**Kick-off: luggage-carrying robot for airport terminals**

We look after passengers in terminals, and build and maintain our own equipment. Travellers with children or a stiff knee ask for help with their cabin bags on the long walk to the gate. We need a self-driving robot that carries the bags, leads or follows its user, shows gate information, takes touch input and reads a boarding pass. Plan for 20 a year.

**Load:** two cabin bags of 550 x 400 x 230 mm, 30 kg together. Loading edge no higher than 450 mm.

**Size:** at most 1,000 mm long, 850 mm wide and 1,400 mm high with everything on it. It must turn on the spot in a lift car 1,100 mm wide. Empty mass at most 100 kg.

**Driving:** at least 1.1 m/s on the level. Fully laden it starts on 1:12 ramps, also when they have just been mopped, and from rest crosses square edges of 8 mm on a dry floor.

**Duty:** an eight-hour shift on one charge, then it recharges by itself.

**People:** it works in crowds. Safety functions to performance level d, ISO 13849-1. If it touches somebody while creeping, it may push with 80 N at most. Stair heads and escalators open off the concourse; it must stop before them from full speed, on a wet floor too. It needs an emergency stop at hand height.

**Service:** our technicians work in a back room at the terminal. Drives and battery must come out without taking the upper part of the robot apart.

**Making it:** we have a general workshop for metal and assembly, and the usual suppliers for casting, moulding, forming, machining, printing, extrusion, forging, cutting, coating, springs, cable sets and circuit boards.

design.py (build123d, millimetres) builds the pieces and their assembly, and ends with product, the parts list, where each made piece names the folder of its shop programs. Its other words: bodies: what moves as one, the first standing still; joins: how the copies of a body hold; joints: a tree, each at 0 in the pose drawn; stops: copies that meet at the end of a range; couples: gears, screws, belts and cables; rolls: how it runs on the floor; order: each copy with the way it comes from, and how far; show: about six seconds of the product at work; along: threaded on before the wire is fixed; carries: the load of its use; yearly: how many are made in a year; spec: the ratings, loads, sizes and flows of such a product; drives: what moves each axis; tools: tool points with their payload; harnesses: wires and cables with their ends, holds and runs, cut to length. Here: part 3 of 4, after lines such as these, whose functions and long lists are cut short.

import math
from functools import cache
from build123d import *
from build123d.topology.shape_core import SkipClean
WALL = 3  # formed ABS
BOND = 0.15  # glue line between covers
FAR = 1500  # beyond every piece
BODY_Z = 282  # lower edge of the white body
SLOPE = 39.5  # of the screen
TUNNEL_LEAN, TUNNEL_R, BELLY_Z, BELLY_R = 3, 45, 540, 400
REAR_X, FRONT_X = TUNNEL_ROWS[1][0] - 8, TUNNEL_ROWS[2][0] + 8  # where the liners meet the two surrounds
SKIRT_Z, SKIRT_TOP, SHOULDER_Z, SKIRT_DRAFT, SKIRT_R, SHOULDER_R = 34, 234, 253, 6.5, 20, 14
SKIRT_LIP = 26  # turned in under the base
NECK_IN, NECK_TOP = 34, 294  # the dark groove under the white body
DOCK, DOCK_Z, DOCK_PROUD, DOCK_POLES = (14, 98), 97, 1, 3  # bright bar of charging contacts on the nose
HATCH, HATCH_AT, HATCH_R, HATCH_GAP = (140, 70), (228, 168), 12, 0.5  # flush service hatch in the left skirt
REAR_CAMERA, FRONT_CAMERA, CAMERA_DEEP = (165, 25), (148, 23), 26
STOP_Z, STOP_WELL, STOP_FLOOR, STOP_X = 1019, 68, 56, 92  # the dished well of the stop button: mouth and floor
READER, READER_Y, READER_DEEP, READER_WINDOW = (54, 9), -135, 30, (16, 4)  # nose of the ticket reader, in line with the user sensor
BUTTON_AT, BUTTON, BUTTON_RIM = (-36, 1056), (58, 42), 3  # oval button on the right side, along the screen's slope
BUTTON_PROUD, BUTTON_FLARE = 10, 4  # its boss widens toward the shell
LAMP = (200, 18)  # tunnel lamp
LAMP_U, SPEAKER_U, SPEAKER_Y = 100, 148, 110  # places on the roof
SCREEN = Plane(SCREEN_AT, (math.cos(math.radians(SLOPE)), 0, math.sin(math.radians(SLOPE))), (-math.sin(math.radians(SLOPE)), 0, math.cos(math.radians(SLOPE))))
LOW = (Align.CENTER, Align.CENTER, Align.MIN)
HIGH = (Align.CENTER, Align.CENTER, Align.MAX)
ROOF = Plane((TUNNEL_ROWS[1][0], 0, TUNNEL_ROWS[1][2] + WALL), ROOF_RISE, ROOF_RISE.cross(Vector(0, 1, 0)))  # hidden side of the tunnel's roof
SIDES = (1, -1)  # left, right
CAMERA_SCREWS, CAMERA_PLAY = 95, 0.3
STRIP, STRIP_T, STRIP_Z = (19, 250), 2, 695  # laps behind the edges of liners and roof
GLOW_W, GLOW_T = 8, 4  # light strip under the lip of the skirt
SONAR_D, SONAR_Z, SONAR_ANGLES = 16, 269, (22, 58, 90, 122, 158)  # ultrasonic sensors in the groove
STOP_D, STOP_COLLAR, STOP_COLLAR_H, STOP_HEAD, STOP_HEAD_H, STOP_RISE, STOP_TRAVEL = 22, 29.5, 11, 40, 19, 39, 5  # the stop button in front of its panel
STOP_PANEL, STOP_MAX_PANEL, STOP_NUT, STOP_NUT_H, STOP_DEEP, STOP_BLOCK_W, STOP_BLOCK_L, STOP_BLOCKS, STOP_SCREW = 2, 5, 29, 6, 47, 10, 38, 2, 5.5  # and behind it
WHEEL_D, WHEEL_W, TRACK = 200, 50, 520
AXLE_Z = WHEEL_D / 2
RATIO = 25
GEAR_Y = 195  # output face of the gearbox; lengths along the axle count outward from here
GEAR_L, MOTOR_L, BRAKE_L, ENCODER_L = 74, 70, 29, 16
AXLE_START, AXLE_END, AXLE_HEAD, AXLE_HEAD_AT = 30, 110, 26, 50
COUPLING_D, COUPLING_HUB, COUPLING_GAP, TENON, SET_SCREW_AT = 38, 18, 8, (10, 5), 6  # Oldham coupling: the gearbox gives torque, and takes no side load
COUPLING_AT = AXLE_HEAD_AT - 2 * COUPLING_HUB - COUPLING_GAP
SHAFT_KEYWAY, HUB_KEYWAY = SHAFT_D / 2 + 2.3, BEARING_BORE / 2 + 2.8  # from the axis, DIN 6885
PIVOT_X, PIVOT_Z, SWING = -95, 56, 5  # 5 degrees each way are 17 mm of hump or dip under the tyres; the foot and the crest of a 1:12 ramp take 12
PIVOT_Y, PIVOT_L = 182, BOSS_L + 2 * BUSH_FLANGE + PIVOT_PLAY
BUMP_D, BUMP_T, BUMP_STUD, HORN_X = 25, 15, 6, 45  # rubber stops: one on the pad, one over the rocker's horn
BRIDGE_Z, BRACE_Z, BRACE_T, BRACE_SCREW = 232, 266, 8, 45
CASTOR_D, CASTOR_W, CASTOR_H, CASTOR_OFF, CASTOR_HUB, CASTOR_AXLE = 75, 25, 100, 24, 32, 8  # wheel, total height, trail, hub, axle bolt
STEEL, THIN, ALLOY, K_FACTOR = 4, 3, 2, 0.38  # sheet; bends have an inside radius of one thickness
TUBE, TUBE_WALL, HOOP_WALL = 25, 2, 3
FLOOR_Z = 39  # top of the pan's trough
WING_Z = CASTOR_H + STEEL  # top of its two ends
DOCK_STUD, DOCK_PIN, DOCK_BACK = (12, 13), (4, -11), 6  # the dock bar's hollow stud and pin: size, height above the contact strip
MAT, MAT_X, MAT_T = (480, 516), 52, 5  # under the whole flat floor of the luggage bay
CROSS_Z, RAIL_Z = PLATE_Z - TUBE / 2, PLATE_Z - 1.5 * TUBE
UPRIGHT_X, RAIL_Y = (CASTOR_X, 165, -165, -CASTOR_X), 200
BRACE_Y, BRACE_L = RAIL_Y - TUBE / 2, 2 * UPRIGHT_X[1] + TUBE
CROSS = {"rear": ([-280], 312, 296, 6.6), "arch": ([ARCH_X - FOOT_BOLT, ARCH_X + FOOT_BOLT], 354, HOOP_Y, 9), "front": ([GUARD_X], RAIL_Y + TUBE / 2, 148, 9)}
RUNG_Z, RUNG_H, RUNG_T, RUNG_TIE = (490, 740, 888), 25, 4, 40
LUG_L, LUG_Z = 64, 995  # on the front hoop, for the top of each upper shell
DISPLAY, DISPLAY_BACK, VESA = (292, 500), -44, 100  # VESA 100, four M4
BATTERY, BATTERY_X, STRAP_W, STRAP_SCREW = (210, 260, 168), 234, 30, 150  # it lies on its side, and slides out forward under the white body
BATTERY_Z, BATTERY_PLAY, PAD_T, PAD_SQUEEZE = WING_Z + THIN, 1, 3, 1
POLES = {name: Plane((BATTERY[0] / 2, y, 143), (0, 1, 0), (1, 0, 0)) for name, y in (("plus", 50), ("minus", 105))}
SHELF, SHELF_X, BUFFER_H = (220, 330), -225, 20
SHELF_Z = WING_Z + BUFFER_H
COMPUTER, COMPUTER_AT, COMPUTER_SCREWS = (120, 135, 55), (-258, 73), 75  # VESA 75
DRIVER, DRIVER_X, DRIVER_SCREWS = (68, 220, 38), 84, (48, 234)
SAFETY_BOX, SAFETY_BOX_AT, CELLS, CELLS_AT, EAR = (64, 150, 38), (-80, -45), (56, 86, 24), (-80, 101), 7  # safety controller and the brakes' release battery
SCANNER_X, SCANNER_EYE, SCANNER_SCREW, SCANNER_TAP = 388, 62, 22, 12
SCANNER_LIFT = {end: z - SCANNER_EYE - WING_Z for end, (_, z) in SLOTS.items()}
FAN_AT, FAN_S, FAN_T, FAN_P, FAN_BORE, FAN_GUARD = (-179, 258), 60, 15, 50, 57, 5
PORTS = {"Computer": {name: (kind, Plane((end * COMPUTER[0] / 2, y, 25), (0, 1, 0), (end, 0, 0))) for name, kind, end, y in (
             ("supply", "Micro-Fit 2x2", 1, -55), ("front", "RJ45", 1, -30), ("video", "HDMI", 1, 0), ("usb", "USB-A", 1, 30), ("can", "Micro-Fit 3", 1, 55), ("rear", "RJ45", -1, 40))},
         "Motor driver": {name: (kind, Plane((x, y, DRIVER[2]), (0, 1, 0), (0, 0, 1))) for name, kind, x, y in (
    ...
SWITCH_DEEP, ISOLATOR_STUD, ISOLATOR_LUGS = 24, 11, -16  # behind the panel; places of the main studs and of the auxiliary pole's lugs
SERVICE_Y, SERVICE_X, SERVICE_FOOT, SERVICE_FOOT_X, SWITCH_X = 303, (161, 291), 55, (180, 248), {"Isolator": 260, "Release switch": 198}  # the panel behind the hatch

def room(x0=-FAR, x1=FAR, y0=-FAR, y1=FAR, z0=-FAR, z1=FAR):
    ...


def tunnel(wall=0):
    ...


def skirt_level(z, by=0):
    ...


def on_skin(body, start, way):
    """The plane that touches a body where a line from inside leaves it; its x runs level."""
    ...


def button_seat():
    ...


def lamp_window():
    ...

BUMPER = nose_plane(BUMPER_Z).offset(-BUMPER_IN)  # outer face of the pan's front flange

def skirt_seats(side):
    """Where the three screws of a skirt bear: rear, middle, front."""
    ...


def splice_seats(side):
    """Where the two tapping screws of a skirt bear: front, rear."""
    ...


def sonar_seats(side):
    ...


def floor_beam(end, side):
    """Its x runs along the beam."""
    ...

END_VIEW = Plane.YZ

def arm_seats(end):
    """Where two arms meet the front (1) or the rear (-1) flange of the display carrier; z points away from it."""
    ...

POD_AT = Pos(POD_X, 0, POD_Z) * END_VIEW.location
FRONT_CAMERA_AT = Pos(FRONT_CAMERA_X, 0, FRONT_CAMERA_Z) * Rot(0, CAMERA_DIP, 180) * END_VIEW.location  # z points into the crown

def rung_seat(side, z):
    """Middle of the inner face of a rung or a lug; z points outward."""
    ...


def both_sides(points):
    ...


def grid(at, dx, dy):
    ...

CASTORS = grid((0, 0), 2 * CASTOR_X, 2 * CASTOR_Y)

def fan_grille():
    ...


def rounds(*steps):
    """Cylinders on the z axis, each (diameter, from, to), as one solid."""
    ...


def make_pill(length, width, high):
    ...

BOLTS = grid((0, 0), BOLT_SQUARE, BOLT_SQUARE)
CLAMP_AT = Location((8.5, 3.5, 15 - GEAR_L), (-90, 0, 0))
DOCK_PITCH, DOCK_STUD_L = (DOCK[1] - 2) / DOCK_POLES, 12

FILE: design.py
def make_camera(size):
    bar = make_pill(*size, CAMERA_DEEP)
    with BuildPart() as camera:
        add(bar)
        with Locations((40, 0), (-10, 0), (-38, 0)):  # two imagers and the projector
            Cylinder(5, 1.2, mode=Mode.SUBTRACT)
        with Locations((25, 0)):  # light sensor
            Cylinder(1.5, 1.2, mode=Mode.SUBTRACT)
        with Locations((0, 0, CAMERA_DEEP)), GridLocations(CAMERA_SCREWS, 0, 2, 1):  # M4
            Cylinder(2, 7, align=HIGH, mode=Mode.SUBTRACT)
    return camera.part


def make_stop_body():
    with BuildPart() as body:
        Cylinder(STOP_COLLAR / 2, STOP_COLLAR_H, align=LOW)
        fillet(body.edges().group_by(Axis.Z)[-1], 1.2)
        Cylinder(STOP_D / 2, STOP_MAX_PANEL + STOP_NUT_H + 2, rotation=(180, 0, 0), align=LOW)
        with Locations((0, 0, STOP_COLLAR_H)):
            Cylinder(0.41 * STOP_D + 0.15, 2 * STOP_TRAVEL + 2, mode=Mode.SUBTRACT)  # the head's stem slides here
    return body.part


def make_stop_head():
    with BuildPart() as head:
        with Locations((0, 0, STOP_RISE - STOP_HEAD_H / 2)):
            Cylinder(STOP_HEAD / 2, STOP_HEAD_H)
        fillet(head.edges().group_by(Axis.Z)[-1], 0.5 * STOP_HEAD_H)
        fillet(head.edges().group_by(Axis.Z)[0], 1.5)
        with Locations((0, 0, STOP_COLLAR_H - 0.8)):
            Cylinder(0.41 * STOP_D, STOP_RISE - STOP_COLLAR_H - 2, align=LOW)
        with BuildSketch(Plane.XY.offset(STOP_RISE)):  # arrows that show the way to turn
            for a in (0, 120, 240):
                SlotArc(CenterArc((0, 0), 0.19 * STOP_HEAD, a, 60), 0.035 * STOP_HEAD)
                with Locations(Location((0.19 * STOP_HEAD * math.cos(math.radians(a)), 0.19 * STOP_HEAD * math.sin(math.radians(a)), 0), (0, 0, a + 30))):
                    RegularPolygon(0.07 * STOP_HEAD, 3)
        extrude(amount=-0.7, mode=Mode.SUBTRACT)
    return head.part


def make_stop_nut():
    with BuildPart() as nut:
        with Locations((0, 0, -STOP_PANEL - STOP_NUT_H / 2)):
            Cylinder(STOP_NUT / 2, STOP_NUT_H)
            with PolarLocations(STOP_NUT / 2, 12):
                Cylinder(0.05 * STOP_NUT, STOP_NUT_H, mode=Mode.SUBTRACT)
            Cylinder(STOP_D / 2, STOP_NUT_H, mode=Mode.SUBTRACT)
    return nut.part


def make_stop_contacts():
    top = -STOP_MAX_PANEL - STOP_NUT_H - 2
    with BuildPart() as contacts:
        with Locations((0, 0, top - 3)):
            Box(STOP_COLLAR, STOP_COLLAR, 6)  # coupling on the body's end
        fillet(contacts.edges().filter_by(Axis.Z), 2)
        with Locations((0, 0, (top - 6 - STOP_DEEP) / 2)):
            with GridLocations(STOP_BLOCK_W, 0, STOP_BLOCKS, 1):
                Box(STOP_BLOCK_W - 0.3, STOP_BLOCK_L, STOP_DEEP + top - 6)
        with GridLocations(STOP_BLOCK_W, STOP_BLOCK_L, STOP_BLOCKS, 2):
            with Locations((0, 0, 8 - STOP_DEEP)):
                Box(4.5, 12, 4.5, mode=Mode.SUBTRACT)  # the wire goes in at the block's end
        with GridLocations(STOP_BLOCK_W, STOP_BLOCK_L - 10, STOP_BLOCKS, 2):
            with Locations((0, 0, -STOP_DEEP)):
                Cylinder(STOP_SCREW / 2 + 0.5, 6, mode=Mode.SUBTRACT)
            with Locations((0, 0, 2.2 - STOP_DEEP)):
                Cylinder(STOP_SCREW / 2, 2.4)  # terminal screw, sunk
            with Locations((0, 0, 1 - STOP_DEEP)):
                Box(STOP_SCREW, 1, 1.6, mode=Mode.SUBTRACT)
    return contacts.part


def make_button_bezel():
    with BuildPart() as bezel:
        for z, more in ((0, BUTTON_FLARE), (BUTTON_PROUD / 2, BUTTON_FLARE / 4), (BUTTON_PROUD, 0)):
            with BuildSketch(Plane.XY.offset(z)):
                Ellipse(BUTTON[0] / 2 + more, BUTTON[1] / 2 + more, rotation=SLOPE)
        loft()
        with BuildSketch(Plane.XY.offset(BUTTON_PROUD)):
            Ellipse(BUTTON[0] / 2 - BUTTON_RIM, BUTTON[1] / 2 - BUTTON_RIM, rotation=SLOPE)
        extrude(amount=-1, mode=Mode.SUBTRACT)
        Cylinder(11, 24, align=HIGH)
    return bezel.part


def make_button_cap():
    with BuildPart() as cap:
        with BuildSketch(Plane.XY.offset(BUTTON_PROUD - 1)):
            Ellipse(BUTTON[0] / 2 - BUTTON_RIM - 0.1, BUTTON[1] / 2 - BUTTON_RIM - 0.1, rotation=SLOPE)
        extrude(amount=1.2)
    return cap.part


def make_ticket_reader():
    case = make_pill(*(size - 2 * BOND for size in READER), READER_DEEP)
    with BuildPart() as reader:
        add(case)
        fillet(reader.edges().group_by(Axis.Z)[0], 1)
        with BuildSketch():
            SlotOverall(*READER_WINDOW)
        extrude(amount=2, mode=Mode.SUBTRACT)
    return reader.part


def make_isolator():
    with BuildPart() as isolator:
        Box(40, 44, SWITCH_DEEP, align=HIGH)
        Cylinder(11, 12, align=LOW)
        Box(6, 20, 28, align=LOW)  # key
        with Locations((0, 0, -SWITCH_DEEP)), GridLocations(2 * ISOLATOR_STUD, 0, 2, 1):
            Cylinder(3, 12, align=HIGH)
    return isolator.part


def make_release_switch():
    with BuildPart() as switch:
        Box(30, 30, SWITCH_DEEP, align=HIGH)
        Cylinder(11, 12, align=LOW)
        Box(20, 6, 28, align=LOW)  # knob
    return switch.part


def make_fan_frame():
    with BuildPart() as frame:
        with BuildSketch():
            RectangleRounded(FAN_S, FAN_S, 4)
            Circle(FAN_BORE / 2, mode=Mode.SUBTRACT)
            with GridLocations(FAN_P, FAN_P, 2, 2):
                Circle(2.15, mode=Mode.SUBTRACT)
        extrude(amount=FAN_T)
        Cylinder(14.5, 2.4, align=LOW)
        with PolarLocations(21, 3):
            Box(16, 3.8, 2.4, align=LOW)
    return frame.part


def make_fan_guard():
    grille = fan_grille()
    with BuildPart() as guard:
        with BuildSketch():
            RectangleRounded(FAN_S, FAN_S, 4)
            add(grille, mode=Mode.SUBTRACT)
            with GridLocations(FAN_P, FAN_P, 2, 2):
                Circle(2.15, mode=Mode.SUBTRACT)
        extrude(amount=FAN_GUARD)
    return guard.part


def make_fan_rotor():
    with BuildPart() as rotor:
        add(rounds((29, 2.6, FAN_T - 0.5)))
        with Locations((0, 0, 8.6)), PolarLocations(20, 7):
            Box(14, 13, 1, rotation=(40, 0, 0))
    return rotor.part


def make_roof_lamp():
    window = lamp_window()
    lens = ROOF.location.inverse() * extrude(offset(window, -BOND), FAR)
    with BuildPart() as lamp:
        add(lens & room(z0=-WALL, z1=1))
        with Locations((LAMP_U, 0, BOND)):
            Box(LAMP[1] + 12, LAMP[0] + 10, 6, align=LOW)
    return lamp.part


def make_glow_strip():
    """It shines straight down."""
    band = Face(skirt_level(SKIRT_Z - BOND, SKIRT_LIP - GLOW_W), [skirt_level(SKIRT_Z - BOND, SKIRT_LIP)])
    with BuildPart() as strip:
        add(Solid.extrude(band, (0, 0, -GLOW_T)) & room(y0=15), clean=False)
    return strip.part


# ---------------------------------------------------------------- places
MODULES = [Plane((0, side * GEAR_Y, AXLE_Z), (-side, 0, 0), (0, side, 0)).location for side in SIDES]
PIVOTS = [Plane((PIVOT_X, side * PIVOT_Y, PIVOT_Z), (-side, 0, 0), (0, side, 0)).location for side in SIDES]
CORNERS = [(end, side) for end in SIDES for side in SIDES]
FLOOR_BEAMS = [floor_beam(*corner) for corner in CORNERS]
UNDER = Rot(180, 0, 0)
FORWARD = END_VIEW.location
ENDS = [Rot(0, 0, turn) for turn in (0, 180)]  # front and rear, or left and right
STOP_AT = Pos(STOP_X, 0, STOP_Z) * FORWARD
BATTERY_AT = Vector(BATTERY_X, 0, BATTERY_Z)
SWITCHES = {name: Plane((x, SERVICE_Y - THIN, HATCH_AT[1]), (0, 0, 1), (0, 1, 0)) for name, x in SWITCH_X.items()}
BUMPERS = [Plane(end * BUMPER.location) for end in ENDS]
COUPLING_HUBS = [Pos(0, 0, COUPLING_AT), Pos(0, 0, AXLE_HEAD_AT) * UNDER]
RUNGS = [rung_seat(side, z).location for side in SIDES for z in RUNG_Z]
LUGS = [rung_seat(side, LUG_Z).location for side in SIDES]
MOUNT_SEATS = RUNGS + LUGS
ARMS = arm_seats(-1) + arm_seats(1)
CAMERAS = [POD_AT, FRONT_CAMERA_AT]
STRIPS = [on_skin(tunnel(WALL + BOND), (x, 0, STRIP_Z), (0, side, 0)).location for x in (REAR_X - 2.5, FRONT_X + 2.5) for side in SIDES]
SONARS = [seat for side in SIDES for seat in sonar_seats(side)]
SONAR_L = 18
UNITS = {"Battery-1": Pos(BATTERY_AT), "Motor driver-1": Pos(DRIVER_X, 0, FLOOR_Z), "Computer-1": Pos(*COMPUTER_AT, SHELF_Z + ALLOY), "Display-1": SCREEN.offset(DISPLAY_BACK).location,
         "Scanner-1": Pos(SCANNER_X, 0, WING_Z + SCANNER_LIFT[1]), "Scanner-2": ENDS[1] * Pos(SCANNER_X, 0, WING_Z + SCANNER_LIFT[-1]), "Safety controller-1": Pos(*SAFETY_BOX_AT, FLOOR_Z)}


def on_axle(z, *places):
    return [module * Pos(0, 0, z) * place for module in MODULES for place in places or [Location()]]


def on_pivot(z, *places):
    return [pivot * Pos(0, 0, z) * place for pivot in PIVOTS for place in places or [Location()]]


def on_edge(y, t):
    """For a plate that is drawn as seen from the side, with its inner face at y: left and right."""
    return [Pos(0, side * (y + t / 2) + t / 2) * Plane.XZ.location for side in SIDES]


def at(points, z):
    return [Pos(x, y, z) for x, y in points]


def level_frame(seat, z):
    """Above a seat, with y along its outward normal."""
    return Plane((seat.origin.X, seat.origin.Y, z), -seat.x_dir, (0, 0, 1)).location


# ---------------------------------------------------------------- pieces
WHITE, BLACK, COATED = "#f2f3f4 paint", "#0e0f10 paint", "dark grey paint"


def made(material, finish, *names, **more):
    return {name: {"folder": name.lower().replace(" ", "_"), "material": material, "finish": finish, **more} for name in names}


def thread(d, start, end, male=False):
    return {"male": male, "d": d, "pitch": {4: 0.7, 5: 0.8, 6: 1, 12: 1, 22: 1.5}[d], "from": list(start), "to": list(end)}


def tapped(d, points, z0, z1):
    return [thread(d, (x, y, z0), (x, y, z1)) for x, y in points]

def unit(name, *parts):
    """A bought unit. Each part: name, material, finish, grams, and its threads."""
    return {part: {"bought": name, "material": material, "finish": finish, "grams": grams, **({"threads": threads} if threads else {})} for part, material, finish, grams, *threads in parts}


def both(*names):
    return [f"{side} {name}" for side in ("Left", "Right") for name in names]


MOUNTS, PADS = (both(*(f"{level} {kind}" for level in ("low", "middle", "high"))) for kind in ("mount", "pad"))
MOUNTS += both("top mount")
FEET = both("front foot", "rear foot", "cheek post")
CAMERA_THREADS = tapped(4, [(side * CAMERA_SCREWS / 2, 0) for side in SIDES], CAMERA_DEEP, CAMERA_DEEP - 7)
PIECES = {
    **made("ABS", WHITE, "Left lower shell", "Right lower shell", "Left upper shell", "Right upper shell", "Front surround", "Rear surround", "Front band", "Rear band", "Left liner", "Right liner", "Roof"),
    **made("ABS", BLACK, "Fascia", "Left skirt", "Right skirt", "Left shoulder", "Right shoulder"),
    **made("ABS", "#18191b paint", "Retaining wall"), **made("ABS", "#18191b plastic", "Tray"), **made("PA12", "#18191b paint", "Sill"),
    **made("PA12", WHITE, "Camera pod", "Crown insert"), **made("PA12", BLACK, "Hatch"),
    **made("PA12", "light grey plastic", "Wall saddle", "Sill block", "Skirt hook", *MOUNTS, *PADS, *FEET, *both("front cleat", "rear cleat", "band cleat", "rim splice")),
    **made("PA12", "black plastic", "Side splice", "Tongued splice", "Corner splice"),
    **made("PC", "#b4ccd8 plastic", "Top sign", flexible=True), **made("PC", "#c8737a plastic", "Side sign", flexible=True), **made("ABS", "white plastic", "Seam strip"),
    **made("mild steel S235", COATED, "Chassis pan", "Upright", "Rail", "Rear cross tube", "Arch cross tube", "Front cross tube", "Small crush tube", "Large crush tube", "Skirt bracket", "Brace", "Battery tray", "Battery strap", "Bridge",
           "Short upright", "Hood", "Pivot block", "Rocker", "Rocker boss", "Castor web", "Castor pad", "Sensor shelf", "Service panel", "Gutter"),
    **made("aluminium 5052-H32", "aluminium", "Deck plate", "Electronics plate", "Display carrier", "Arch foot", "Guard foot", "Rung", "Lug"),
    **made("aluminium 6061-T4", "aluminium", "Rear hoop", "Front hoop", "Guard hoop"),
    **made("aluminium 6061-T6", "aluminium", "Wheel carrier", "Wheel hub", "Front pedestal", "Rear pedestal"),
    **made("steel C45", "blackened steel", "Axle", "Axle spacer", "End washer"), **made("hardened shaft steel", "steel", "Pivot sleeve"),
    **made("foam", "dark grey", "Deck mat", "Battery pad"), **made("FR4", "green", "Power board"),
    **unit("planetary gearbox 60 mm, two stages, 25:1, 30 N m, keyed 14 mm shaft, lip seal",
           ("Gearbox case", "steel", "blackened steel", 780, *tapped(5, BOLTS, 0, -12), *tapped(4, BOLTS, -GEAR_L, 12 - GEAR_L)), ("Gearbox output", "steel", "steel", 260), ("Gearbox input", "steel", "steel", 110, thread(4, CLAMP_AT.position - (0, 4, 0), CLAMP_AT.position - (0, 15, 0)))),
    **unit("brushless servo motor 60 mm, 24 V 200 W, 0.64 N m, 3000 rpm, with spring-applied 1 N m brake and 1000-line encoder with Hall tracks",
           ("Motor stator", "aluminium", "black paint", 680), ("Motor rotor", "steel", "steel", 300), ("Motor brake", "steel", "zinc steel", 350), ("Motor encoder", "pa6", "black plastic", 60)),
    **unit("press-on polyurethane tyre 200 x 50 on a steel band, bore 170, non-marking", ("Tyre", "rubber", "dark grey rubber", 420), ("Tyre band", "steel", "steel", 640)),
    **unit("swivel castor, top plate 77 x 67, 75 x 25 polyurethane, trail 24, 75 kg", ("Castor plate", "zinc steel", "zinc steel", 153), ("Castor fork", "zinc steel", "zinc steel", 194), ("Castor wheel", "rubber", "dark grey", 87)),
    **unit("wrapped composite flanged bush 20 x 23 x 16.5, flange 30", ("Bush", "mild steel strip with sintered bronze and PTFE lining", "tin-plated steel", 15)),
    **unit("rubber stop buffer 25 x 15 with M6 x 6 stud, 1500 N", ("Bump stop", "rubber", "black rubber", 16, thread(6, (0, 0, 0), (0, 0, -BUMP_STUD), True))),
    **unit("large washer ISO 7093 M10", ("Pivot washer", "steel", "zinc steel", 12)),
    **unit("bore circlip DIN 472 42 x 1.75, groove 44.5 x 1.85", ("Circlip", "spring steel", "blackened spring steel", 5.4)),
    **unit("parallel key DIN 6885 A 6 x 6 x 20", ("Wheel key", "steel", "steel", 5)),
    **unit("parallel key DIN 6885 A 5 x 5 x 16", ("Stub key", "steel", "steel", 3)),
    **unit("Oldham coupling hub 38 x 18, steel, bore 14 H7 with 5 mm keyway, 50 N m", ("Coupling hub", "steel", "blackened steel", 128, thread(5, (COUPLING_D / 2, 0, SET_SCREW_AT), (SHAFT_KEYWAY, 0, SET_SCREW_AT)))),
    **unit("Oldham coupling disc 38, greased bronze, 50 N m, for 1 mm of offset", ("Coupling disc", "bronze", "bronze", 72)),
    **unit("LiFePO4 battery 25.6 V 50 Ah with BMS protection, thermistor, coulomb counter and isolated RS485", ("Battery", "abs", "#27415f plastic", 12500, thread(6, POLES["plus"].offset(8).origin, POLES["plus"].offset(18).origin, True))),
    **unit("battery terminal fuse 30 A 58 V, M6", ("Main fuse", "ceramic", "red plastic", 35, thread(6, (0, 0, 0), (0, 0, 12)))),
    **unit("battery isolator switch 100 A 48 V with key and a 2 A auxiliary pole that breaks first, 22 mm", ("Isolator", "pa6", "black plastic", 90, thread(22, (0, 0, 0), (0, 0, 12), True)), ("Isolator nut", "pa6", "black plastic", 3, thread(22, (0, 0, 0), (0, 0, 5)))),
    **unit("selector switch 22 mm, two positions, 1 NO + 1 NC, 30 V 3 A", ("Release switch", "pa6", "black plastic", 35, thread(22, (0, 0, 0), (0, 0, 12), True)), ("Release nut", "pa6", "black plastic", 3, thread(22, (0, 0, 0), (0, 0, 5)))),
    **unit("battery box with three 9 V alkaline blocks, 27 V, with 1 A fuse and leads", ("Release battery", "abs", "black plastic", 180)),
    **unit("docking contact bar, 3 poles, 15 A 30 V, M12 stud, with leads", ("Dock bar", "pa6", "white plastic", 14, thread(12, (0, DOCK_STUD[1], 0), (0, DOCK_STUD[1], -DOCK_STUD_L), True)),
           ("Dock contact", "brass", "nickel", 3), ("Dock nut", "pa6", "black plastic", 1, thread(12, (0, 0, 0), (0, 0, 5)))),
    **unit("safety controller 24 V 3 W, PL d, with test pulses, monitored reset, twenty inputs and four delayed safe outputs", ("Safety controller", "pc", "yellow plastic", 280)),
    **unit("pressure-sensitive contact strip 120 x 10 x 6 with 8k2 end resistor, self-adhesive, with lead", ("Contact strip", "rubber EPDM", "black rubber", 10)),
    **unit("laser time-of-flight floor sensor with background suppression at a taught distance, class 1, 2 m, 10 ms, 24 V 0.6 W, with lead", ("Floor sensor", "pbt", "black plastic", 16)),
    **unit("two-axis servo driver 24 V, 2 x 12 A (25 A peak), CANopen, with logic supply, two-channel STO, safe speed and torque monitors, brake outputs and their release input", ("Motor driver", "aluminium", "black paint", 750)),
    **unit("fanless navigation computer 24 V 35 W with two Ethernet ports, CAN, TTL serial port, Wi-Fi and inertial unit", ("Computer", "aluminium", "dark grey paint", 1200, *tapped(4, grid((0, 0), COMPUTER_SCREWS, COMPUTER_SCREWS), 0, 10))),
    **unit("safety laser scanner, 270 degrees, 25 m, two OSSD outputs, Ethernet, 24 V 4 W", ("Scanner", "aluminium", "#15131f plastic", 250, *tapped(4, both_sides([(0, SCANNER_SCREW)]), 0, SCANNER_TAP))),
    **unit("open-frame touch display 21.5 inch, 24 V 22 W, with USB hub and audio amplifier, VESA 100", ("Display", "steel", "black paint", 5000, *tapped(4, grid((0, 0), VESA, VESA), 0, 10)), ("Display glass", "glass", "#c9c4d8 paint", 900)),
    **unit("depth camera 165 mm, USB, 5 V 2 W, with lead", ("Rear camera", "pc", "black plastic", 140, *CAMERA_THREADS)),
    **unit("depth camera 148 mm, USB, 5 V 2 W, with lead", ("Front camera", "pc", "black plastic", 120, *CAMERA_THREADS)),
    **unit("barcode reader module, USB, 5 V 1 W, with lead", ("Ticket reader", "pc", "#8d9094 plastic", 20)),
    **unit("infrared distance sensor 5 V 0.1 W", ("User sensor", "pc", "black plastic", 5)),
    **unit("time-of-flight presence sensor, 60 degree field, 5 V 0.1 W", ("Bag sensor", "pc", "black plastic", 5)),
    **unit("ultrasonic sensor 16 mm, 120 x 40 degree fan, RS485, with a self-testing potential-free contact for its near field, 5 V 0.1 W", ("Sonar", "pbt", "black plastic", 9)),
    **unit("battery gauge light bar, RS485, 5 V 0.3 W", ("Gauge", "pc", "#c5d2da plastic", 8)),
    **unit("LED strip in a clear PVC channel 8 x 4, blue, 24 V 5 W", ("Glow strip", "pvc", "#7fd4ff plastic", 55)),
    **unit("LED lamp bar, blue, 24 V 3 W", ("Roof lamp", "pc", "#9aa4ff plastic", 45)),
    **unit("loudspeaker 40 mm, 8 ohm 1 W", ("Speaker", "steel", "zinc steel", 12)),
    **unit("axial fan 60 x 60 x 15, 24 V 1.5 W", ("Fan frame", "pbt", "black plastic", 25), ("Fan rotor", "pbt", "dark grey plastic", 17)),
    **unit("finger guard 60 x 60 with filter mat", ("Filter guard", "abs", "black plastic", 10)),
    **unit("emergency stop button 22 mm, 40 mm head, twist release, 2 NC", ("Stop body", "pa6", "black plastic", 14, thread(22, (0, 0, -13), (0, 0, -0.5), True)), ("Stop head", "pa6", "red plastic", 14),
           ("Stop nut", "pa6", "grey plastic", 4, thread(22, (0, 0, -STOP_PANEL - STOP_NUT_H), (0, 0, -STOP_PANEL))), ("Stop contacts", "pa6", "grey plastic", 28)),
    **unit("piezo button 22 mm, oval head 58 x 42, 1 NO", ("Reset button", "pc", "#e4e7e9 plastic", 26, thread(22, (0, 0, -0.5), (0, 0, -24), True)), ("Reset cap", "pc", "#a9b2b8 plastic", 9), ("Reset nut", "pa6", "grey plastic", 4, thread(22, (0, 0, 0), (0, 0, 5)))),
    **unit("rubber buffer 15 x 20, M4 stud and M4 hole", ("Buffer", "rubber", "black rubber", 9, thread(4, (0, 0, 0), (0, 0, -6), True), thread(4, (0, 0, BUFFER_H), (0, 0, BUFFER_H - 8)))),
    **unit("neodymium pot magnet 16 x 5 with M4 x 8 stud, 60 N", ("Magnet", "steel", "nickel", 8, thread(4, (0, 0, 0), (0, 0, 8), True))),
    **unit("self-adhesive steel disc 20 x 2", ("Striker", "steel", "zinc steel", 5)),
    **unit("bonding nut M4 on a 23 mm disc", ("Bonding nut", "steel", "zinc steel", 5, thread(4, (0, 0, 0), (0, 0, MAT_T - BOND)))),
    **unit("oblong rubber grommet for an 84 x 24 slot, 9 mm grip", ("Grommet", "rubber EPDM", "black rubber", 5)),
    **unit("rubber grommet for a 20 mm hole, bore 12, 4 mm grip", ("Pan grommet", "rubber EPDM", "black rubber", 2)),
    **unit("diamond locating pin, hardened, press-fit shank 4 m6 x 8, head 3.95 x 4 with 1 mm lands", ("Diamond pin", "steel", "steel", 1)),
    **unit("large washer ISO 7093 M4, black", ("Skirt washer", "steel", "blackened steel", 0.8)),
    **{name: {"bought": size} for name, size in {
        "Bearing inner ring": "BEARING 6004", "Bearing outer ring": "BEARING 6004", "Castor bolt": "ISO4762 M8x20", "Pad bolt": "ISO4762 M8x25", "Frame bolt": "ISO4762 M8x45", "Lock nut M8": "ISO7040 M8",
        "Deck bolt": "ISO7380 M6x40", "Sill screw": "ISO7380 M6x35", "Lock nut M6": "ISO7040 M6", "Shaft screw": "ISO7380 M8x20", "Gearbox screw": "ISO4762 M5x35", "Screw M4x16": "ISO4762 M4x16",
        "Clamp screw": "ISO4762 M4x12", "Fan screw": "ISO4762 M4x25", "Screw M4x30": "ISO4762 M4x30", "Board screw": "ISO4762 M3x6", "Screw M4x10": "ISO7380 M4x10", "Screw M4x8": "ISO7380 M4x8",
        "Screw M4x12": "ISO7380 M4x12", "Bridge screw": "ISO7380 M6x12", "Strap screw": "ISO7380 M6x16", "Clinch nut": "CLINCH M6", "Washer": "ISO7089 M4",
        "Insert": "INSERT M4x8", "Sill insert": "INSERT M6x12", "Standoff": "STANDOFF M3x10", "Washer M8": "ISO7089 M8", "Pivot bolt": "ISO7380 M10x60", "Set screw": "ISO4026 M5x8",
        "Dowel": "ISO2338 4x12", "Pedestal screw": "ISO4762 M4x25", "Hatch magnet": "MAGNET 10x3", "Splice screw": "TAPPING 3.5x9.5"}.items()},
}
PIECES["Circlip"]["flexible"] = True


def copies(name, count, batch=0, after=0):
    """Names of one batch of copies."""
    return [f"{name}-{after + batch * count + k + 1}" for k in range(count)]


def uprights(side):
    """From the front to the rear."""
    k = SIDES.index(side)
    return [*copies("Upright", 3, k), f"Short upright-{k + 1}"]


def pairs(how, host, *others):
    return [[host, other, how] for other in others]


# ---------------------------------------------------------------- bodies, joints and order
UP, DOWN, AHEAD, BEHIND = (0, 0, 1), (0, 0, -1), (1, 0, 0), (-1, 0, 0)
HANDS = ("left", "right")
BODIES, JOINS, JOINTS, STOPS, COUPLES, DRIVES, WHEELS = {"chassis": ["Chassis pan-1"]}, [], [], [], [], [], []


def put(names, way=None, travel=60):
    return {"put": [names] if isinstance(names, str) else names, **({"from": list(way), "travel": travel} if way else {})}


def led(names, *moves):
    return {"put": names, "path": [list(move) for move in moves]}


def group(name, *steps):
    return {"group": name, "steps": list(steps)}


def drive_module(k):
    """Lists what moves and holds on one rocker, and gives its steps of assembly."""
    side, hand, one, two, four = SIDES[k], HANDS[k], lambda name: f"{name}-{k + 1}", lambda name: copies(name, 2, k), lambda name: copies(name, 4, k)
    out, back, keyed, axis = (0, side, 0), (0, -side, 0), (-side, 0, 0), {"at": [0, side * TRACK / 2, AXLE_Z], "axis": [0, 1, 0]}
    carrier, wheel, rotor, swing = (f"{hand} {name}" for name in ("carrier", "wheel", "rotor", "suspension"))
    (pad_stop, horn_stop), tail_screws, nuts = two("Bump stop"), copies("Shaft screw", 2, k, 2), copies("Lock nut M8", 4, k, 8)
    BODIES[carrier] = [*map(one, ("Rocker", "Rocker boss", "Wheel carrier", "Circlip", "Gearbox case", "Motor stator", "Motor brake", "Motor encoder", "Castor web", "Castor pad")), f"Castor plate-{k + 3}", pad_stop,
                       *two("Bearing outer ring"), *two("Bush"), *four("Gearbox screw"), *four("Screw M4x16"), *two("Washer M8"), *tail_screws, *four("Pad bolt"), *nuts]
    BODIES[wheel] = [*map(one, ("Axle", "Axle spacer", "Wheel key", "Wheel hub", "Tyre", "Tyre band", "End washer", "Shaft screw", "Gearbox output", "Stub key", "Coupling disc")),
                     *two("Bearing inner ring"), *two("Coupling hub"), *two("Set screw")]
    BODIES[rotor] = [one("Motor rotor"), one("Gearbox input"), one("Clamp screw")]
    # The outer rings are a push fit (H7), shut in between shoulder and circlip
    JOINS.extend([*pairs("press", one("Wheel carrier"), *two("Bearing outer ring")), *pairs("press", one("Rocker boss"), *two("Bush")), *pairs("press", one("Axle"), *two("Bearing inner ring")),
                  *pairs("press", one("Wheel hub"), one("Tyre band")), *pairs("clamp", one("Gearbox input"), one("Motor rotor")),
                  *pairs("weld", one("Rocker"), one("Rocker boss")), *pairs("weld", one("Castor pad"), one("Castor web"))])
    JOINTS.extend([{"name": swing, "type": "hinge", "on": "chassis", "moves": carrier, "at": [PIVOT_X, side * (PIVOT_Y + PIVOT_L / 2), PIVOT_Z], "axis": [0, 1, 0], "range": [-SWING, SWING], "holds_by": "load"},
                   {"name": wheel, "type": "hinge", "on": carrier, "moves": wheel, **axis}, {"name": rotor, "type": "hinge", "on": carrier, "moves": rotor, **axis}])
    STOPS.extend([{"joint": swing, "at": -SWING, "between": [one("Rocker"), horn_stop]}, {"joint": swing, "at": SWING, "between": [pad_stop, one("Hood")]}])
    COUPLES.append({"follows": rotor, "drive": wheel, "ratio": RATIO, "between": [one("Gearbox input"), one("Gearbox output")], "unit": True})
    DRIVES.append({"joint": wheel, "by": [one("Motor stator"), one("Motor rotor")], "rated": 14, "peak": 25, "speed": 720, "brake": True})
    WHEELS.append([wheel, one("Tyre")])
    return [group(f"{hand} bridge", put(one("Bridge")), put(horn_stop, DOWN)), put(f"@{hand} bridge", out, 220), put(two("Bridge screw"), out, 30),
            group(f"{hand} tyred hub", put(one("Wheel hub")), put([one("Tyre"), one("Tyre band")], back)),
            group(f"{hand} gearbox", put([one("Gearbox case"), one("Gearbox output"), one("Gearbox input")]), put(two("Coupling hub")[0], out), put(two("Set screw")[0], keyed)),
            group(f"{hand} axle", put(one("Axle")), put(one("Stub key"), keyed), put(two("Coupling hub")[1], back), put(two("Set screw")[1], keyed)),
            group(f"{hand} rocker", put(one("Rocker")), put(one("Rocker boss"), back), put(two("Bush")[0], back), put(two("Bush")[1], out), put(one("Pivot sleeve"), out)),
            group(f"{hand} drive", put(one("Wheel carrier")), *(put(list(rings), back, 80) for rings in list(zip(two("Bearing inner ring"), two("Bearing outer ring")))[::-1]),
                  put(one("Circlip"), back), put(f"@{hand} axle", back, 130), put(one("Axle spacer"), out), put(one("Wheel key"), keyed, 90),
                  put(one("Coupling disc"), back), put(f"@{hand} gearbox", back), put(f"@{hand} rocker", out, 140), put(four("Gearbox screw"), out, 120),
                  put([one(f"Motor {part}") for part in ("stator", "rotor", "brake", "encoder")], back), put(four("Screw M4x16"), back, 140), put(one("Clamp screw"), UP)),
            put(f"@{hand} drive", out, 420), put(one("Pivot washer"), out), put(one("Pivot bolt"), out, 80),
            put(f"@{hand} tyred hub", out, 150), put(one("End washer"), out), put(one("Shaft screw"), out),
            group(f"{hand} rear castor", put(one("Castor pad")), put(one("Castor web"), DOWN), put(castor(k + 2, carrier), DOWN), put(four("Pad bolt"), UP, 40), *castor_nuts(nuts), put(pad_stop, UP)),
            led([f"@{hand} rear castor"], (0, -2 * side, 0), (0, 0, -130)), put(two("Washer M8"), out, 30), put(tail_screws, out, 30)]


def castor(k, body):
    """Lists the joints of a castor, and gives its parts."""
    plate, fork, wheel = (f"Castor {part}-{k + 1}" for part in ("plate", "fork", "wheel"))
    (x, y), name = CASTORS[k], f"{('front', 'rear')[k // 2]} {HANDS[k % 2]} castor"
    BODIES[f"{name} fork"], BODIES[f"{name} wheel"] = [fork], [wheel]
    JOINTS.extend([{"name": f"{name} swivel", "type": "hinge", "on": body, "moves": f"{name} fork", "at": [x, y, CASTOR_H], "axis": UP},
                   {"name": f"{name} wheel", "type": "hinge", "on": f"{name} fork", "moves": f"{name} wheel", "at": [x - CASTOR_OFF, y, CASTOR_D / 2], "axis": [0, 1, 0]}])
    WHEELS.append([f"{name} wheel", wheel])
    return [plate, fork, wheel]


def castor_nuts(nuts):
    return [led(nuts[k::2], (0, 0, -15), (0, side * 14, 0), (0, 0, -CASTOR_H)) for k, side in enumerate(SIDES)]


def with_inserts(name, inserts, way):
    """Sets the inserts of a printed piece, on the bench."""
    JOINS.extend(pairs("press", name, *inserts))  # knurled brass, melted in
    return group(name.lower(), put(name), put(inserts, way, 20))


def bonded(host, name, *moves):
    """Bonds a fitting, or one that has its inserts ("@"), into a cover."""
    JOINS.extend(pairs("glue", host, name.lstrip("@")))
    return led([name.lower() if name[0] == "@" else name], *moves)


def nut_screws(*numbers):
    return [led([name], (0, 0, -115), (0, 220 * SIDES[n % 2], 0)) for n in numbers for name in (f"Washer-{1 + n}", f"Screw M4x8-{10 + n}")]


def foot_screws(*numbers):
    return [put([f"Washer-{7 + n}" for n in numbers], DOWN, 30), put([f"Screw M4x12-{1 + n}" for n in numbers], DOWN, 30)]


def side_shells(k):
    steps, out = [], (0, SIDES[k], 0)
    for level, rungs, feet in (("lower", (3 * k, 3 * k + 1), (3 * k, 3 * k + 1)), ("upper", (3 * k + 2, 6 + k), ())):
        shell = f"{HANDS[k].title()} {level} shell"
        fittings = [MOUNTS[n] for n in rungs] + [FEET[n] for n in feet]
        steps += [group(shell.lower(), put(f"{shell}-1"), *(bonded(f"{shell}-1", f"@{name}-1", (0, -60 * SIDES[k], 0)) for name in fittings)), put(f"@{shell.lower()}", out, 150),
                  *(put(names, -Plane(MOUNT_SEATS[n]).z_dir, 60 if feet else 30) for n in rungs for names in (copies("Washer", 2, n, 12), copies("Screw M4x12", 2, n, 10))), *(foot_screws(*feet) if feet else [])]
    return steps


def liner(k):
    name, side = f"{HANDS[k].title()} liner", SIDES[k]
    return [group(name.lower(), put(f"{name}-1"), *(step for n in (3 * k, 3 * k + 1) for step in pad(f"{name}-1", n))), led([f"@{name.lower()}"], (0, -side * 80, 0), (-500, 0, 0))]


def pad(host, n):
    JOINS.append([f"Magnet-{n + 1}", f"Striker-{n + 1}", "magnet"])
    out = (0, 50 * SIDES[n // 3], 0)
    return [bonded(host, f"{PADS[n]}-1", out), bonded(f"{PADS[n]}-1", f"Striker-{n + 1}", out)]


def laps(end):
    """The seam strips and cleats of the rear (-1) or the front (1) surround."""
    name = ("rear", "front")[end > 0]
    host, strips = f"{name.title()} surround-1", copies("Seam strip", 2, end > 0)
    return [step for side, strip, cleat in zip(SIDES, strips, both(f"{name} cleat-1"))
            for step in (bonded(host, strip, (0, 4 * side, 0), (-60 * end, 0, 0)), bonded(host, cleat, (0, -12 * side, 0), (-110 * end, 0, 0)))]


def base_cover(k):
    skirt, shoulder, strip, sonars = f"{HANDS[k].title()} skirt-1", f"{HANDS[k].title()} shoulder-1", f"Glow strip-{k + 1}", copies("Sonar", len(SONAR_ANGLES), k)
    splices = [f"{kind} splice-{k + 1}" for kind in ("Side", "Tongued", "Corner")]
    JOINS.extend([*pairs("glue", skirt, shoulder, strip, *splices), *pairs("glue", shoulder, *splices, *sonars, *["Gauge-1"] * k)])
    hooks = [bonded(skirt, hook, (-60 * end * SIDES[k], 0, 0), (0, 0, 220)) for hook, end in zip(copies("Skirt hook", 2, k), SIDES)]
    return [group(f"{HANDS[k]} base cover", put(skirt), put(strip, DOWN), *hooks, put(splices, UP),
                  *(put(name, seat.z_dir, 20) for name, seat in zip(copies("Splice screw", 2, k), splice_seats(SIDES[k]))), put(shoulder, UP),
                  *(put(name, seat.z_dir) for name, seat in zip(sonars, sonar_seats(SIDES[k]))), *[put("Gauge-1", UP)] * k),
            led([f"@{HANDS[k]} base cover"], (0, SIDES[k] * 16, 0), (0, 0, BODY_Z - NECK_TOP - 1), (0, SIDES[k] * 420, 0)),
            *(put(name, seat.z_dir, 30) for *names, seat in zip(copies("Skirt washer", 3, k), copies("Screw M4x10", 3, k, 12), skirt_seats(SIDES[k])) for name in names)]


def scanner(k, screws):
    """A scanner is lined up on its pedestal once, on the bench. A slotted punch holds the diamond pin's lands across the pedestal, and presses its shank in flush."""
    name, pins = ("front", "rear")[k], [f"Dowel-{k + 1}", f"Diamond pin-{k + 1}"]
    JOINS.extend(pairs("press", f"{name.title()} pedestal-1", *pins))
    return group(f"{name} scanner", put(f"{name.title()} pedestal-1"), put(pins, DOWN), put(f"Scanner-{k + 1}", UP), put(screws, DOWN))


CROSS_TUBES = ["Rear cross tube-1", *copies("Arch cross tube", 2), "Front cross tube-1"]
SLEEVES = copies("Small crush tube", 2) + copies("Large crush tube", 6)
RAIL_SLEEVES = copies("Small crush tube", 2, 1)
# Every screw and stud that has no lock nut is set with threadlocker, or has a nylon patch where it touches plastics.
# Fittings are bonded to their covers on a jig, which takes up the covers' scatter.
# Isolator and brake release lie behind the hatch, which opens without tools. For service a base cover comes off (three screws), and is unplugged when it stands 250 mm out:
# then wheel and rear castor come off (three screws), a drive slides out sideways on its rocker (one bolt) and, with the scanner lifted off its pins and the dock bar turned aside on its stud, the battery forward and the electronics rearward.
# A suction cup pulls liners and roof off their magnets, which lays open the screws of side shells, display and cameras, the stop button and the cables in the legs.
ORDER = [
    put("Chassis pan-1"), put([*copies("Upright", 6), *copies("Hood", 2), *copies("Skirt bracket", 4), *copies("Pivot block", 2), "Service panel-1"], UP), put(copies("Short upright", 2), UP), put(copies("Clinch nut", 2), DOWN),
    put(copies("Brace", 2) + copies("Sensor shelf", 4), UP, 100), put(copies("Rail", 2), UP), put(CROSS_TUBES, UP), put(SLEEVES + RAIL_SLEEVES, UP), put("Gutter-1", UP),
    *(put(castor(k, "chassis"), DOWN) for k in (0, 1)), put(copies("Castor bolt", 8), UP, 40), *castor_nuts(copies("Lock nut M8", 8)),
    *(put(names, Plane(beam).z_dir, 30) for k, beam in enumerate(FLOOR_BEAMS[::2]) for names in (copies("Floor sensor", 2, k), copies("Screw M4x8", 4, k, 15))),
    *(step for k, end in enumerate(SIDES) for step in (put(f"Pan grommet-{k + 1}", (end, 0, 0), 20), put(f"Contact strip-{k + 1}", BUMPERS[k].z_dir))),
    put(["Isolator-1", "Release switch-1"], (0, -1, 0), 35), put(["Isolator nut-1", "Release nut-1"], (0, 1, 0)),
    *drive_module(0), *drive_module(1),
    put(["Safety controller-1", "Release battery-1"], UP, 200), put(copies("Screw M4x8", 4, after=23), UP),
    put("Motor driver-1", UP, 200), led(copies("Screw M4x8", 4), (0, 0, 60), (15, 0, 0), (0, 0, 300)),
    *(put([f"Fan frame-{k}", f"Fan rotor-{k}"], UP) for k in (1, 2)), put(copies("Filter guard", 2), UP), put(copies("Fan screw", 4), UP),
    group("electronics", put("Electronics plate-1"), put(copies("Standoff", 9), DOWN, 20), put("Computer-1", UP), put(copies("Screw M4x10", 4), DOWN, 20), put("Power board-1", UP), put(copies("Board screw", 9), UP)),
    put(copies("Buffer", 5), UP), led(["@electronics"], (0, 0, 30), (-320, 0, 0)), put(copies("Screw M4x8", 5, after=4), UP),
    scanner(1, copies("Screw M4x12", 2, after=26)), put("@rear scanner", UP), put(copies("Screw M4x8", 2, after=27), UP),
    put("Deck plate-1", UP), put(copies("Deck bolt", 2), UP), put(copies("Lock nut M6", 2), DOWN, 30),
    group("arch", put("Arch foot-1"), put(["Rear hoop-1", "Front hoop-1"], UP), put("Arch foot-2", DOWN), put([*copies("Rung", 3), "Lug-1"], (0, 1, 0)), put([*copies("Rung", 3, 1), "Lug-2"], (0, -1, 0)), put("Display carrier-1", SCREEN.z_dir)),
    group("guard", put("Guard foot-1"), put("Guard hoop-1", UP)),
    put("@arch", UP), put("@guard", UP), put(copies("Frame bolt", 6), UP), put(copies("Lock nut M8", 6, after=16), DOWN, 30),
    put(copies("Grommet", 2), UP, 30), *(put(f"Magnet-{n + 1}", -Plane(rung).z_dir, 30) for n, rung in enumerate(RUNGS)),

    *(with_inserts(f"{name}-1", copies("Insert", 2, n), -Plane(MOUNT_SEATS[n]).z_dir) for n, name in enumerate(MOUNTS)),
    *(with_inserts(f"{name}-1", copies("Insert", 1, n, 16), DOWN) for n, name in enumerate(FEET)),
    *(with_inserts(f"Sill block-{k}", [f"Sill insert-{k}"], DOWN) for k in (1, 2)),
    with_inserts("Camera pod-1", copies("Insert", 2, 11), SCREEN.x_dir), with_inserts("Crown insert-1", copies("Insert", 2, 12), -SCREEN.x_dir),
    group("tray", put("Tray-1"), *(bonded("Tray-1", nut, (0, 0, -20)) for nut in copies("Bonding nut", 4))),
    put("Deck mat-1", UP, 150), led(["@tray"], (0, 0, MAT_T + 2), (-600, 0, 0)), *nut_screws(0, 1, 2, 3),
    group("rear cover", put("Rear band-1"), *(bonded("Rear band-1", f"@Sill block-{k}", (0, 0, -120)) for k in (1, 2)), put("Sill-1", (-1, 0, 1)), put("Rear surround-1", UP),
          *(bonded("Rear band-1", splice, (40, 0, 0), (0, 0, -30), (150, 0, 0)) for splice in both("rim splice-1")), *laps(-1),
          bonded("Rear surround-1", "@Camera pod-1", (-170, 0, 0)), put("Rear camera-1", BEHIND), put(copies("Screw M4x12", 2, 3), AHEAD), put(["User sensor-1", "Ticket reader-1"], BEHIND)),
    group("stop holder", put("@crown insert-1"), put(["Stop body-1", "Stop head-1"], AHEAD), put("Stop nut-1", BEHIND), put("Stop contacts-1", BEHIND)),
    group("front cover", put("Front surround-1"), *laps(1), put("@stop holder", BEHIND, 160), put("Front camera-1", -Plane(FRONT_CAMERA_AT).z_dir), put(copies("Screw M4x12", 2, 4), Plane(FRONT_CAMERA_AT).z_dir, 110),
          *(bonded("Front surround-1", f"@{post}", (0, 0, -120)) for post in both("cheek post-1"))),
    put("@rear cover", BEHIND, 320), led(copies("Sill screw", 2), (0, 0, -100), (-200, 0, 0)), put(copies("Screw M4x10", 2, 4), SCREEN.x_dir, 20),
    put("@front cover", AHEAD, 150), *foot_screws(2, 5), led(copies("Screw M4x10", 2, 5), SCREEN.x_dir * -90, (0, 0, -300), (300, 0, 0)),
    put(["Display-1", "Display glass-1"], SCREEN.z_dir, 90), put(copies("Screw M4x10", 4, 1), -SCREEN.z_dir, 30),
    group("nose", put("Retaining wall-1"), put("Front band-1", DOWN), bonded("Retaining wall-1", "Wall saddle-1", (0, 0, -220)),
          *(bonded("Retaining wall-1", nut, (0, 0, -120)) for nut in copies("Bonding nut", 2, 2)),
          *(bonded("Retaining wall-1", cleat, (-20, 0, 0), (0, 0, -80)) for cleat in both("band cleat-1"))),
    put("@nose", UP, 240), *nut_screws(4, 5),
    *side_shells(0), *side_shells(1),
    group("roof", put("Roof-1"), put(["Roof lamp-1", "Bag sensor-1", *copies("Speaker", 2)], UP), *pad("Roof-1", 2), *pad("Roof-1", 5)),
    led(["@roof"], (0, 0, BELLY_Z - RUNG_Z[2]), (-500, 0, 0)), *liner(0), *liner(1),
    put("Fascia-1", SCREEN.z_dir), put(["Top sign-1", "Side sign-1"], SCREEN.z_dir),

    group("strap", put("Battery strap-1"), *(bonded("Battery strap-1", name, (0, 0, -200)) for name in copies("Battery pad", 2))),
    group("battery", put("Battery tray-1"), put("Battery-1", UP, 200), put("@strap", UP, 200), put("Main fuse-1", AHEAD)),
    put("@battery", AHEAD, 330), put(copies("Strap screw", 2), UP),
    scanner(0, copies("Screw M4x30", 2)), led(["@front scanner"], (0, 0, 28), (110, 0, 0)), put(copies("Pedestal screw", 2), UP),
    put(["Dock bar-1", *copies("Dock contact", DOCK_POLES)], BUMPER.z_dir), put("Dock nut-1", -BUMPER.z_dir, 20),
    *base_cover(0), *base_cover(1),
    group("hatch", put("Hatch-1"), *(bonded("Hatch-1", name, (0, -20, 0)) for name in copies("Hatch magnet", 3))), put("@hatch", (0, 1, 0), 90),
]
next(step for step in ORDER if step.get("group") == "right upper shell")["steps"] += [put(["Reset button-1", "Reset cap-1"], button_seat().z_dir), put("Reset nut-1", -button_seat().z_dir)]
JOINS += [
    # MIG welds in the steel chassis, TIG welds in the aluminium frames
    *pairs("weld", "Chassis pan-1", *ORDER[1]["put"]), *(j for k in (0, 1) for j in pairs("weld", f"Rail-{k + 1}", *uprights(SIDES[k]), *CROSS_TUBES, RAIL_SLEEVES[k], "Gutter-1")),
    *(j for k in (0, 1) for j in pairs("weld", f"Brace-{k + 1}", *uprights(SIDES[k])[1:3])), *([f"Hood-{k}", f"Short upright-{k}", "weld"] for k in (1, 2)),
    *([uprights(side)[0 if end > 0 else -1], shelf, "weld"] for (end, side), shelf in zip(CORNERS, copies("Sensor shelf", 4))),
    *(j for hoop in ("Rear hoop-1", "Front hoop-1") for j in pairs("weld", hoop, *copies("Arch foot", 2), *copies("Rung", 6), "Display carrier-1")), *pairs("weld", "Guard foot-1", "Guard hoop-1"),
    *pairs("weld", "Front hoop-1", *copies("Lug", 2)), *pairs("magnet", "Service panel-1", *copies("Hatch magnet", 3)),
    *([CROSS_TUBES[k // 2], sleeve, "weld"] for k, sleeve in enumerate(SLEEVES)),
    *pairs("press", "Electronics plate-1", *copies("Standoff", 9)), *pairs("press", "Chassis pan-1", *copies("Clinch nut", 2)),  # self-clinching: the sheet flows into their groove
    # the pieces of one cover are bonded with methacrylate on bare faces
    *pairs("glue", "Rear band-1", "Rear surround-1", "Sill-1"), *pairs("glue", "Front band-1", "Retaining wall-1", *both("band cleat-1")), *pairs("glue", "Crown insert-1", "Front surround-1"),
    *pairs("glue", "Rear surround-1", *both("rim splice-1")),
    # these, like sonars, gauge and glow strips, sit on double-sided tape or a bead of silicone, and peel off for a change
    *pairs("glue", "Deck mat-1", "Deck plate-1"), *pairs("glue", "Rear surround-1", "User sensor-1", "Ticket reader-1"), *pairs("glue", "Roof-1", "Roof lamp-1", "Bag sensor-1", *copies("Speaker", 2)),
    *pairs("glue", "Fascia-1", "Display-1", "Top sign-1", "Side sign-1"), *pairs("glue", "Chassis pan-1", *copies("Contact strip", 2)),
]


# ---------------------------------------------------------------- wiring
# Rails, all from the 25.6 V battery through its 30 A terminal fuse and the isolator to J1 of the power board:
#   VDRV  25.6 V 20 A   F1 25 A, relays K1 and K2 in series, J2: the servo driver, which feeds both motors, brakes and encoders by their own cables
#   VPC   25.6 V 1.4 A  F3 3 A, relay K6, J3: the computer; CAN runs from it to the servo driver
#   VSAFE 25.6 V 0.9 A  F5 2 A, J9: the safety controller with scanners, floor sensors and the coils of K1 and K2, and the servo driver's logic
#   +24V  25.6 V 2.0 A  F2 3 A: display (through relay K7) and roof lamp (J4), glow strips (J5, J6), fans (J7, J8); the display's hub feeds cameras, reader and speakers
#   +5V   0.3 A         U1: controller, bag and user sensor (J4), sonars and gauge on RS485 (J5, J6)
# The pack reaches 29.2 V on charge, so every 24 V unit is bought for 18 to 30 V.
# The pack's BMS counts its charge and reports it on the RS485 bus (J11), with cell voltages and temperature. At 25% the robot docks. At 10% it parks, and K6 and K7 shed computer and display
# until it is on charge or switched off and on; what is left lasts for five hours.
# The safety controller watches the stop button (two pulsed channels), both scanners, both contact strips, the four floor sensors and, on each flank, where the scanners are blind,
# the contacts of three sonars in series (FLANK), whose near field reaches 150 beyond the skirt; the corners sweep 113. It takes RUN away, so that the drives
# brake into the battery, and 0.8 s later STO and the feed of each relay coil; then the spring brakes close. After the stop button it waits for the reset button.
# The scanners get their short field (FIELD) only while the driver reports CREEP, under 0.1 m/s. LIMIT then holds both tyres to 70 N together,
# and the driver reports BLOCKED when they need more: so a touch anywhere on the covers stops the robot.
# Before each start the board closes K1 alone and K2 alone, and finds a welded contact by VMID and VDRV; K4 charges the driver through 47 ohm, so neither closes on a load.
# The dock's contacts are dead until the dock feeds PILOT. This passes the isolator's auxiliary pole (J11) and the break contact of K5 and, as CHARGE, closes K3 (F4 15 A, 10 A of charge)
# and makes the safety controller hold the drives off. The robot opens K5 to end its charge or to leave. With the key out K3 stays open, so the dock feeds no rail.
# The release switch opens both brakes from their own battery, for about half an hour, and holds the drives off by its second contact.
BUS_NETS = ["+5V", "GND", "A", "B"]
SIDE_NETS = [["+24V", "GLOW", *BUS_NETS, *loop] for loop in (("TEST_A", "FLANK_L"), ("TEST_B", "FLANK_R"))]
STOP_NETS = ["TEST_A", "STOP_A", "TEST_B", "STOP_B"]
SOCKETS = {"J3": ["VPC", "GND", "TX", "RX"], "J4": ["VSCREEN", "GND", *STOP_NETS, "VSAFE", "RESET", "+24V", "LAMP", "+5V", "BAG", "GND", "+5V", "USER", "GND"],
           "J5": SIDE_NETS[0], "J6": SIDE_NETS[1], "J7": ["+24V", "GND"], "J8": ["+24V", "GND"],
           "J9": ["VSAFE", "GND", *STOP_NETS, "RESET", "SAFE_A", "CHARGE", "SAFE_B", "FLANK_L", "FLANK_R", "GND", "VSAFE"], "J10": ["DOCK", "GND", "PILOT"], "J11": ["PILOT", "KEYED", "GND", "A", "B"]}
COLOURS = {"+24V": "red", "VSCREEN": "red", "VPC": "red", "VSAFE": "red", "DOCK": "red", "GND": "black", "+5V": "orange", "A": "white", "B": "green", "STOP_A": "yellow", "STOP_B": "violet"}
# Free lengths between ends and holds, in the order of each harness's runs
FREE = {
    "Battery link": [200, 120], "Battery": [105, 150, 120, 110, 135, 145, 180, 310, 205, 255, 305], "Drive supply": [355], "Computer": [105], "CAN": [370],
    "Front scanner": [305, 195, 350, 135, 125, 170, 220, 275], "Rear scanner": [85], "Rear scanner safety": [305, 130, 220], "Drive safety": [65, 195, 295, 155, 240, 240, 155, 95],
    "Nose": [85, 100, 75, 100, 90, 250, 155, 155, 250, 250], "Tail": [105, 75, 100, 90, 235], "Floor sensors": [85, 340, 280, 140, 230, 140, 230, 140, 210, 140, 210],
    "Left motor": [220], "Left encoder and brake": [265], "Left fan": [335], "Left skirt feed": [335, 35], "Left skirt": [110, 140, 125, 145, 125, 125, 110, 410, 245, 140, 95, 120, 75, 105, 95],
    "Right motor": [220], "Right encoder and brake": [265], "Right fan": [160], "Right skirt feed": [250, 35], "Right skirt": [110, 125, 125, 120, 125, 125, 110, 410, 245, 140, 95, 120, 75, 120, 90, 135],
    "Left leg": [210, 170, 342, 260, 155, 180, 220], "Right leg": [205, 335, 260, 155, 195, 275, 155, 210, 240, 145, 140, 265, 245],
    "Rear camera": [230], "Ticket reader": [265], "Front camera": [205], "Left speaker": [160], "Right speaker": [160],
}
HARNESSES = []
LEFT, RIGHT = (0, 1, 0), (0, -1, 0)


def xyz(point):
    return [round(v, 2) + 0.0 for v in point]


def plug(on, by, point, out, row=None, **more):
    return {"on": on, "by": by, "at": xyz(point), "out": xyz(out), **({"row": xyz(row)} if row else {}), **more}


def header(ref, **more):
    return {"board": "Power board-1", "ref": ref, **more}


def tie(on, point, along):
    return {"tie": on, "at": xyz(point), "along": xyz(along)}


def tape(on, point, along):
    """A self-adhesive clip"""
    return {"by": "tape", "on": on, "at": xyz(point), "along": xyz(along)}


def rail_tie(side, x, off):
    return tie(f"Rail-{SIDES.index(side) + 1}", (x, side * (RAIL_Y - TUBE / 2 - off), RAIL_Z), AHEAD)


def brace_ties(side, off):
    return {name: tie(f"Brace-{SIDES.index(side) + 1}", (x, side * (BRACE_Y - BRACE_T - off), BRACE_Z), AHEAD) for name, x in (("front", 74), ("rear", -74))}


def upright_tie(side, n, z, off):
    """On the inner face of an upright."""
    return tie(uprights(side)[n], (UPRIGHT_X[n], side * (RAIL_Y - TUBE / 2 - off), z), UP)


def upright_clip(side, n, z, off):
    """On the front (off > 0) or the rear face of an upright, for a lead on its way out."""
    return tape(uprights(side)[n], (UPRIGHT_X[n] + math.copysign(TUBE / 2, off) + off, side * RAIL_Y, z), LEFT)


def leg_ties(side, off):
    """Up an upright of the chassis and the rungs of one leg."""
    rungs = {f"rung{n}": tie(name, seat.origin - seat.z_dir * off - (RUNG_TIE, 0, 0), seat.y_dir) for n, (name, seat) in enumerate(zip(copies("Rung", 3, SIDES.index(side)), (rung_seat(side, z) for z in RUNG_Z)))}
    return {"post": tie(uprights(side)[2], (UPRIGHT_X[2] + TUBE / 2 + off, side * RAIL_Y, 243), UP), **rungs}


def port(unit_name, name, copy=1, **more):
    (kind, plane), on = PORTS[unit_name][name], f"{unit_name}-{copy}"
    mouth = Plane(UNITS[on] * plane.location)
    return plug(on, kind, mouth.origin, mouth.z_dir, mouth.x_dir, **more)


def harness(name, after, ends, runs, holds=None, **leads):
    """Each run is (cover, ends, holds and points in turn)."""
    lengths, laid = iter(FREE.get(name, ())), []
    for cover, *stops in runs:
        via = [item for stop in stops[:-1] for item in ([stop, next(lengths, 0)] if isinstance(stop, str) else [xyz(stop)])] + stops[-1:]
        laid.append({"via": via, "cover": cover} if cover else via)
    HARNESSES.append({"name": name, "after": after, "ends": ends, "holds": holds or {}, "runs": laid, **leads})


def cable(name, after, a, b, kind, d, *stops, holds=None, **cores):
    harness(name, after, {"a": a, "b": b}, [(None, "a", *stops, "b")], holds, cables=[{"kind": kind, "d": d, "from": "a", "to": "b", **cores}])


def straight_through(nets, colours, amps):
    return [[net, str(k + 1), str(k + 1), colour, amps] for k, (net, colour) in enumerate(zip(nets.split(), colours.split()))]


def from_header(ref, *targets):
    """A wire from each pin of a header in turn. Each target: end and pin, size, amps."""
    return [[net, f"board.{k + 1}", to, f"{size} {COLOURS.get(net, 'blue')}", amps] for k, (net, (to, size, amps)) in enumerate(zip(SOCKETS[ref], targets))]


BASE_DONE = "@rear scanner"
# Each ring terminal has its nut and a rubber boot, which aren't drawn
harness("Battery link", BASE_DONE,
        {"fuse": plug("Main fuse-1", "ring M6", BATTERY_AT + POLES["plus"].offset(26).origin, DOWN, AHEAD, after="@battery"),
         "switch": plug("Isolator-1", "ring M6", SWITCHES["Isolator"].from_local_coords((ISOLATOR_STUD, 0, -SWITCH_DEEP)), UP, RIGHT)},
        [(None, "fuse", (355, 90, 200), (315, 160, 222), "post", (290, 250, 235), "switch")], {"post": upright_clip(1, 0, 230, 4)},
        wires=[["BAT+", "fuse.1", "switch.1", "4 mm2 silicone red", 24]])

harness("Battery", BASE_DONE,
        {"switch": plug("Isolator-1", "ring M6", SWITCHES["Isolator"].from_local_coords((-ISOLATOR_STUD, 0, -SWITCH_DEEP)), AHEAD, RIGHT),
         "minus": plug("Battery-1", "ring M6", BATTERY_AT + POLES["minus"].offset(8).origin, LEFT, AHEAD, after="@battery"), "board": header("J1", keyed="male on the board; the drives' socket is female"),
         "pole": plug("Isolator-1", "solder", SWITCHES["Isolator"].from_local_coords((0, ISOLATOR_LUGS, -SWITCH_DEEP)), RIGHT, UP, pitch=6), "data": port("Battery", "data", after="@battery"), "signals": header("J11")},
        [(None, "switch", (312, 250, 160), "foot", (298, 165, 205), "post"), (None, "minus", (318, 162, 248), "post"),
         ("braid", "post", "front", "middle", "rear", (-140, 165, 345), "cross", (-158, -50, 290), "board"),
         ("twisted", "pole", (246, 215, 180), (270, 172, 235), "post"), (None, "data", (385, 140, 160), (345, 172, 175), (298, 172, 225), "post"), ("sleeve", "cross", (-215, 5, 310), (-255, -22, 230), "signals")],
        {"foot": upright_clip(1, 0, 165, 4), "post": upright_tie(1, 0, 285, 6), "front": rail_tie(1, 215, 6), "middle": rail_tie(1, 85, 6), "rear": rail_tie(1, -55, 6),
         "cross": tape("Arch cross tube-1", (CROSS["arch"][0][0], 90, CROSS_Z - TUBE / 2 - 6), LEFT)},
        wires=[["VBAT", "switch.1", "board.2", "AWG12 silicone red", 24], ["GND", "minus.1", "board.1", "AWG12 silicone black", 24],
               ["PILOT", "signals.1", "pole.1", "AWG24 blue", 0.05], ["KEYED", "signals.2", "pole.2", "AWG24 grey", 0.05]],
        cables=[{"kind": "3x0.14 screened cable", "d": 3.9, "from": "signals", "to": "data", "cores": [[net, str(n + 3), str(n + 1), COLOURS[net], 0.05] for n, net in enumerate(SOCKETS["J11"][2:])]}])
harness("Drive supply", BASE_DONE, {"board": header("J2", keyed="female on the board"), "driver": port("Motor driver", "supply")}, [("braid", "board", (-90, -128, 225), (30, -104, 200), "driver")],
        wires=[["VDRV", "board.2", "driver.2", "AWG12 silicone red", 20], ["GND", "board.1", "driver.1", "AWG12 silicone black", 20]])
harness("Computer", BASE_DONE, {"board": header("J3"), "pc": port("Computer", "supply")}, [("twisted", "board", (-150, 0, 175), "pc")],
        wires=from_header("J3", ("pc.1", "AWG22", 1.4), ("pc.2", "AWG22", 1.4), ("pc.3", "AWG22", 0.01), ("pc.4", "AWG22", 0.01)))
cable("CAN", BASE_DONE, port("Computer", "can"), port("Motor driver", "can"), "3x0.25 screened cable", 4.4, (-90, 120, 185), (20, 104, 200), cores=straight_through("CAN_H CAN_L CAN_GND", "yellow green brown", 0.05))
SCANNER_CABLE, SCANNER_CORES = ("5x0.25 cable", 4.5), straight_through("SCAN_24V OSSD_A SCAN_0V OSSD_B FIELD", "brown white blue black grey", 0.17)
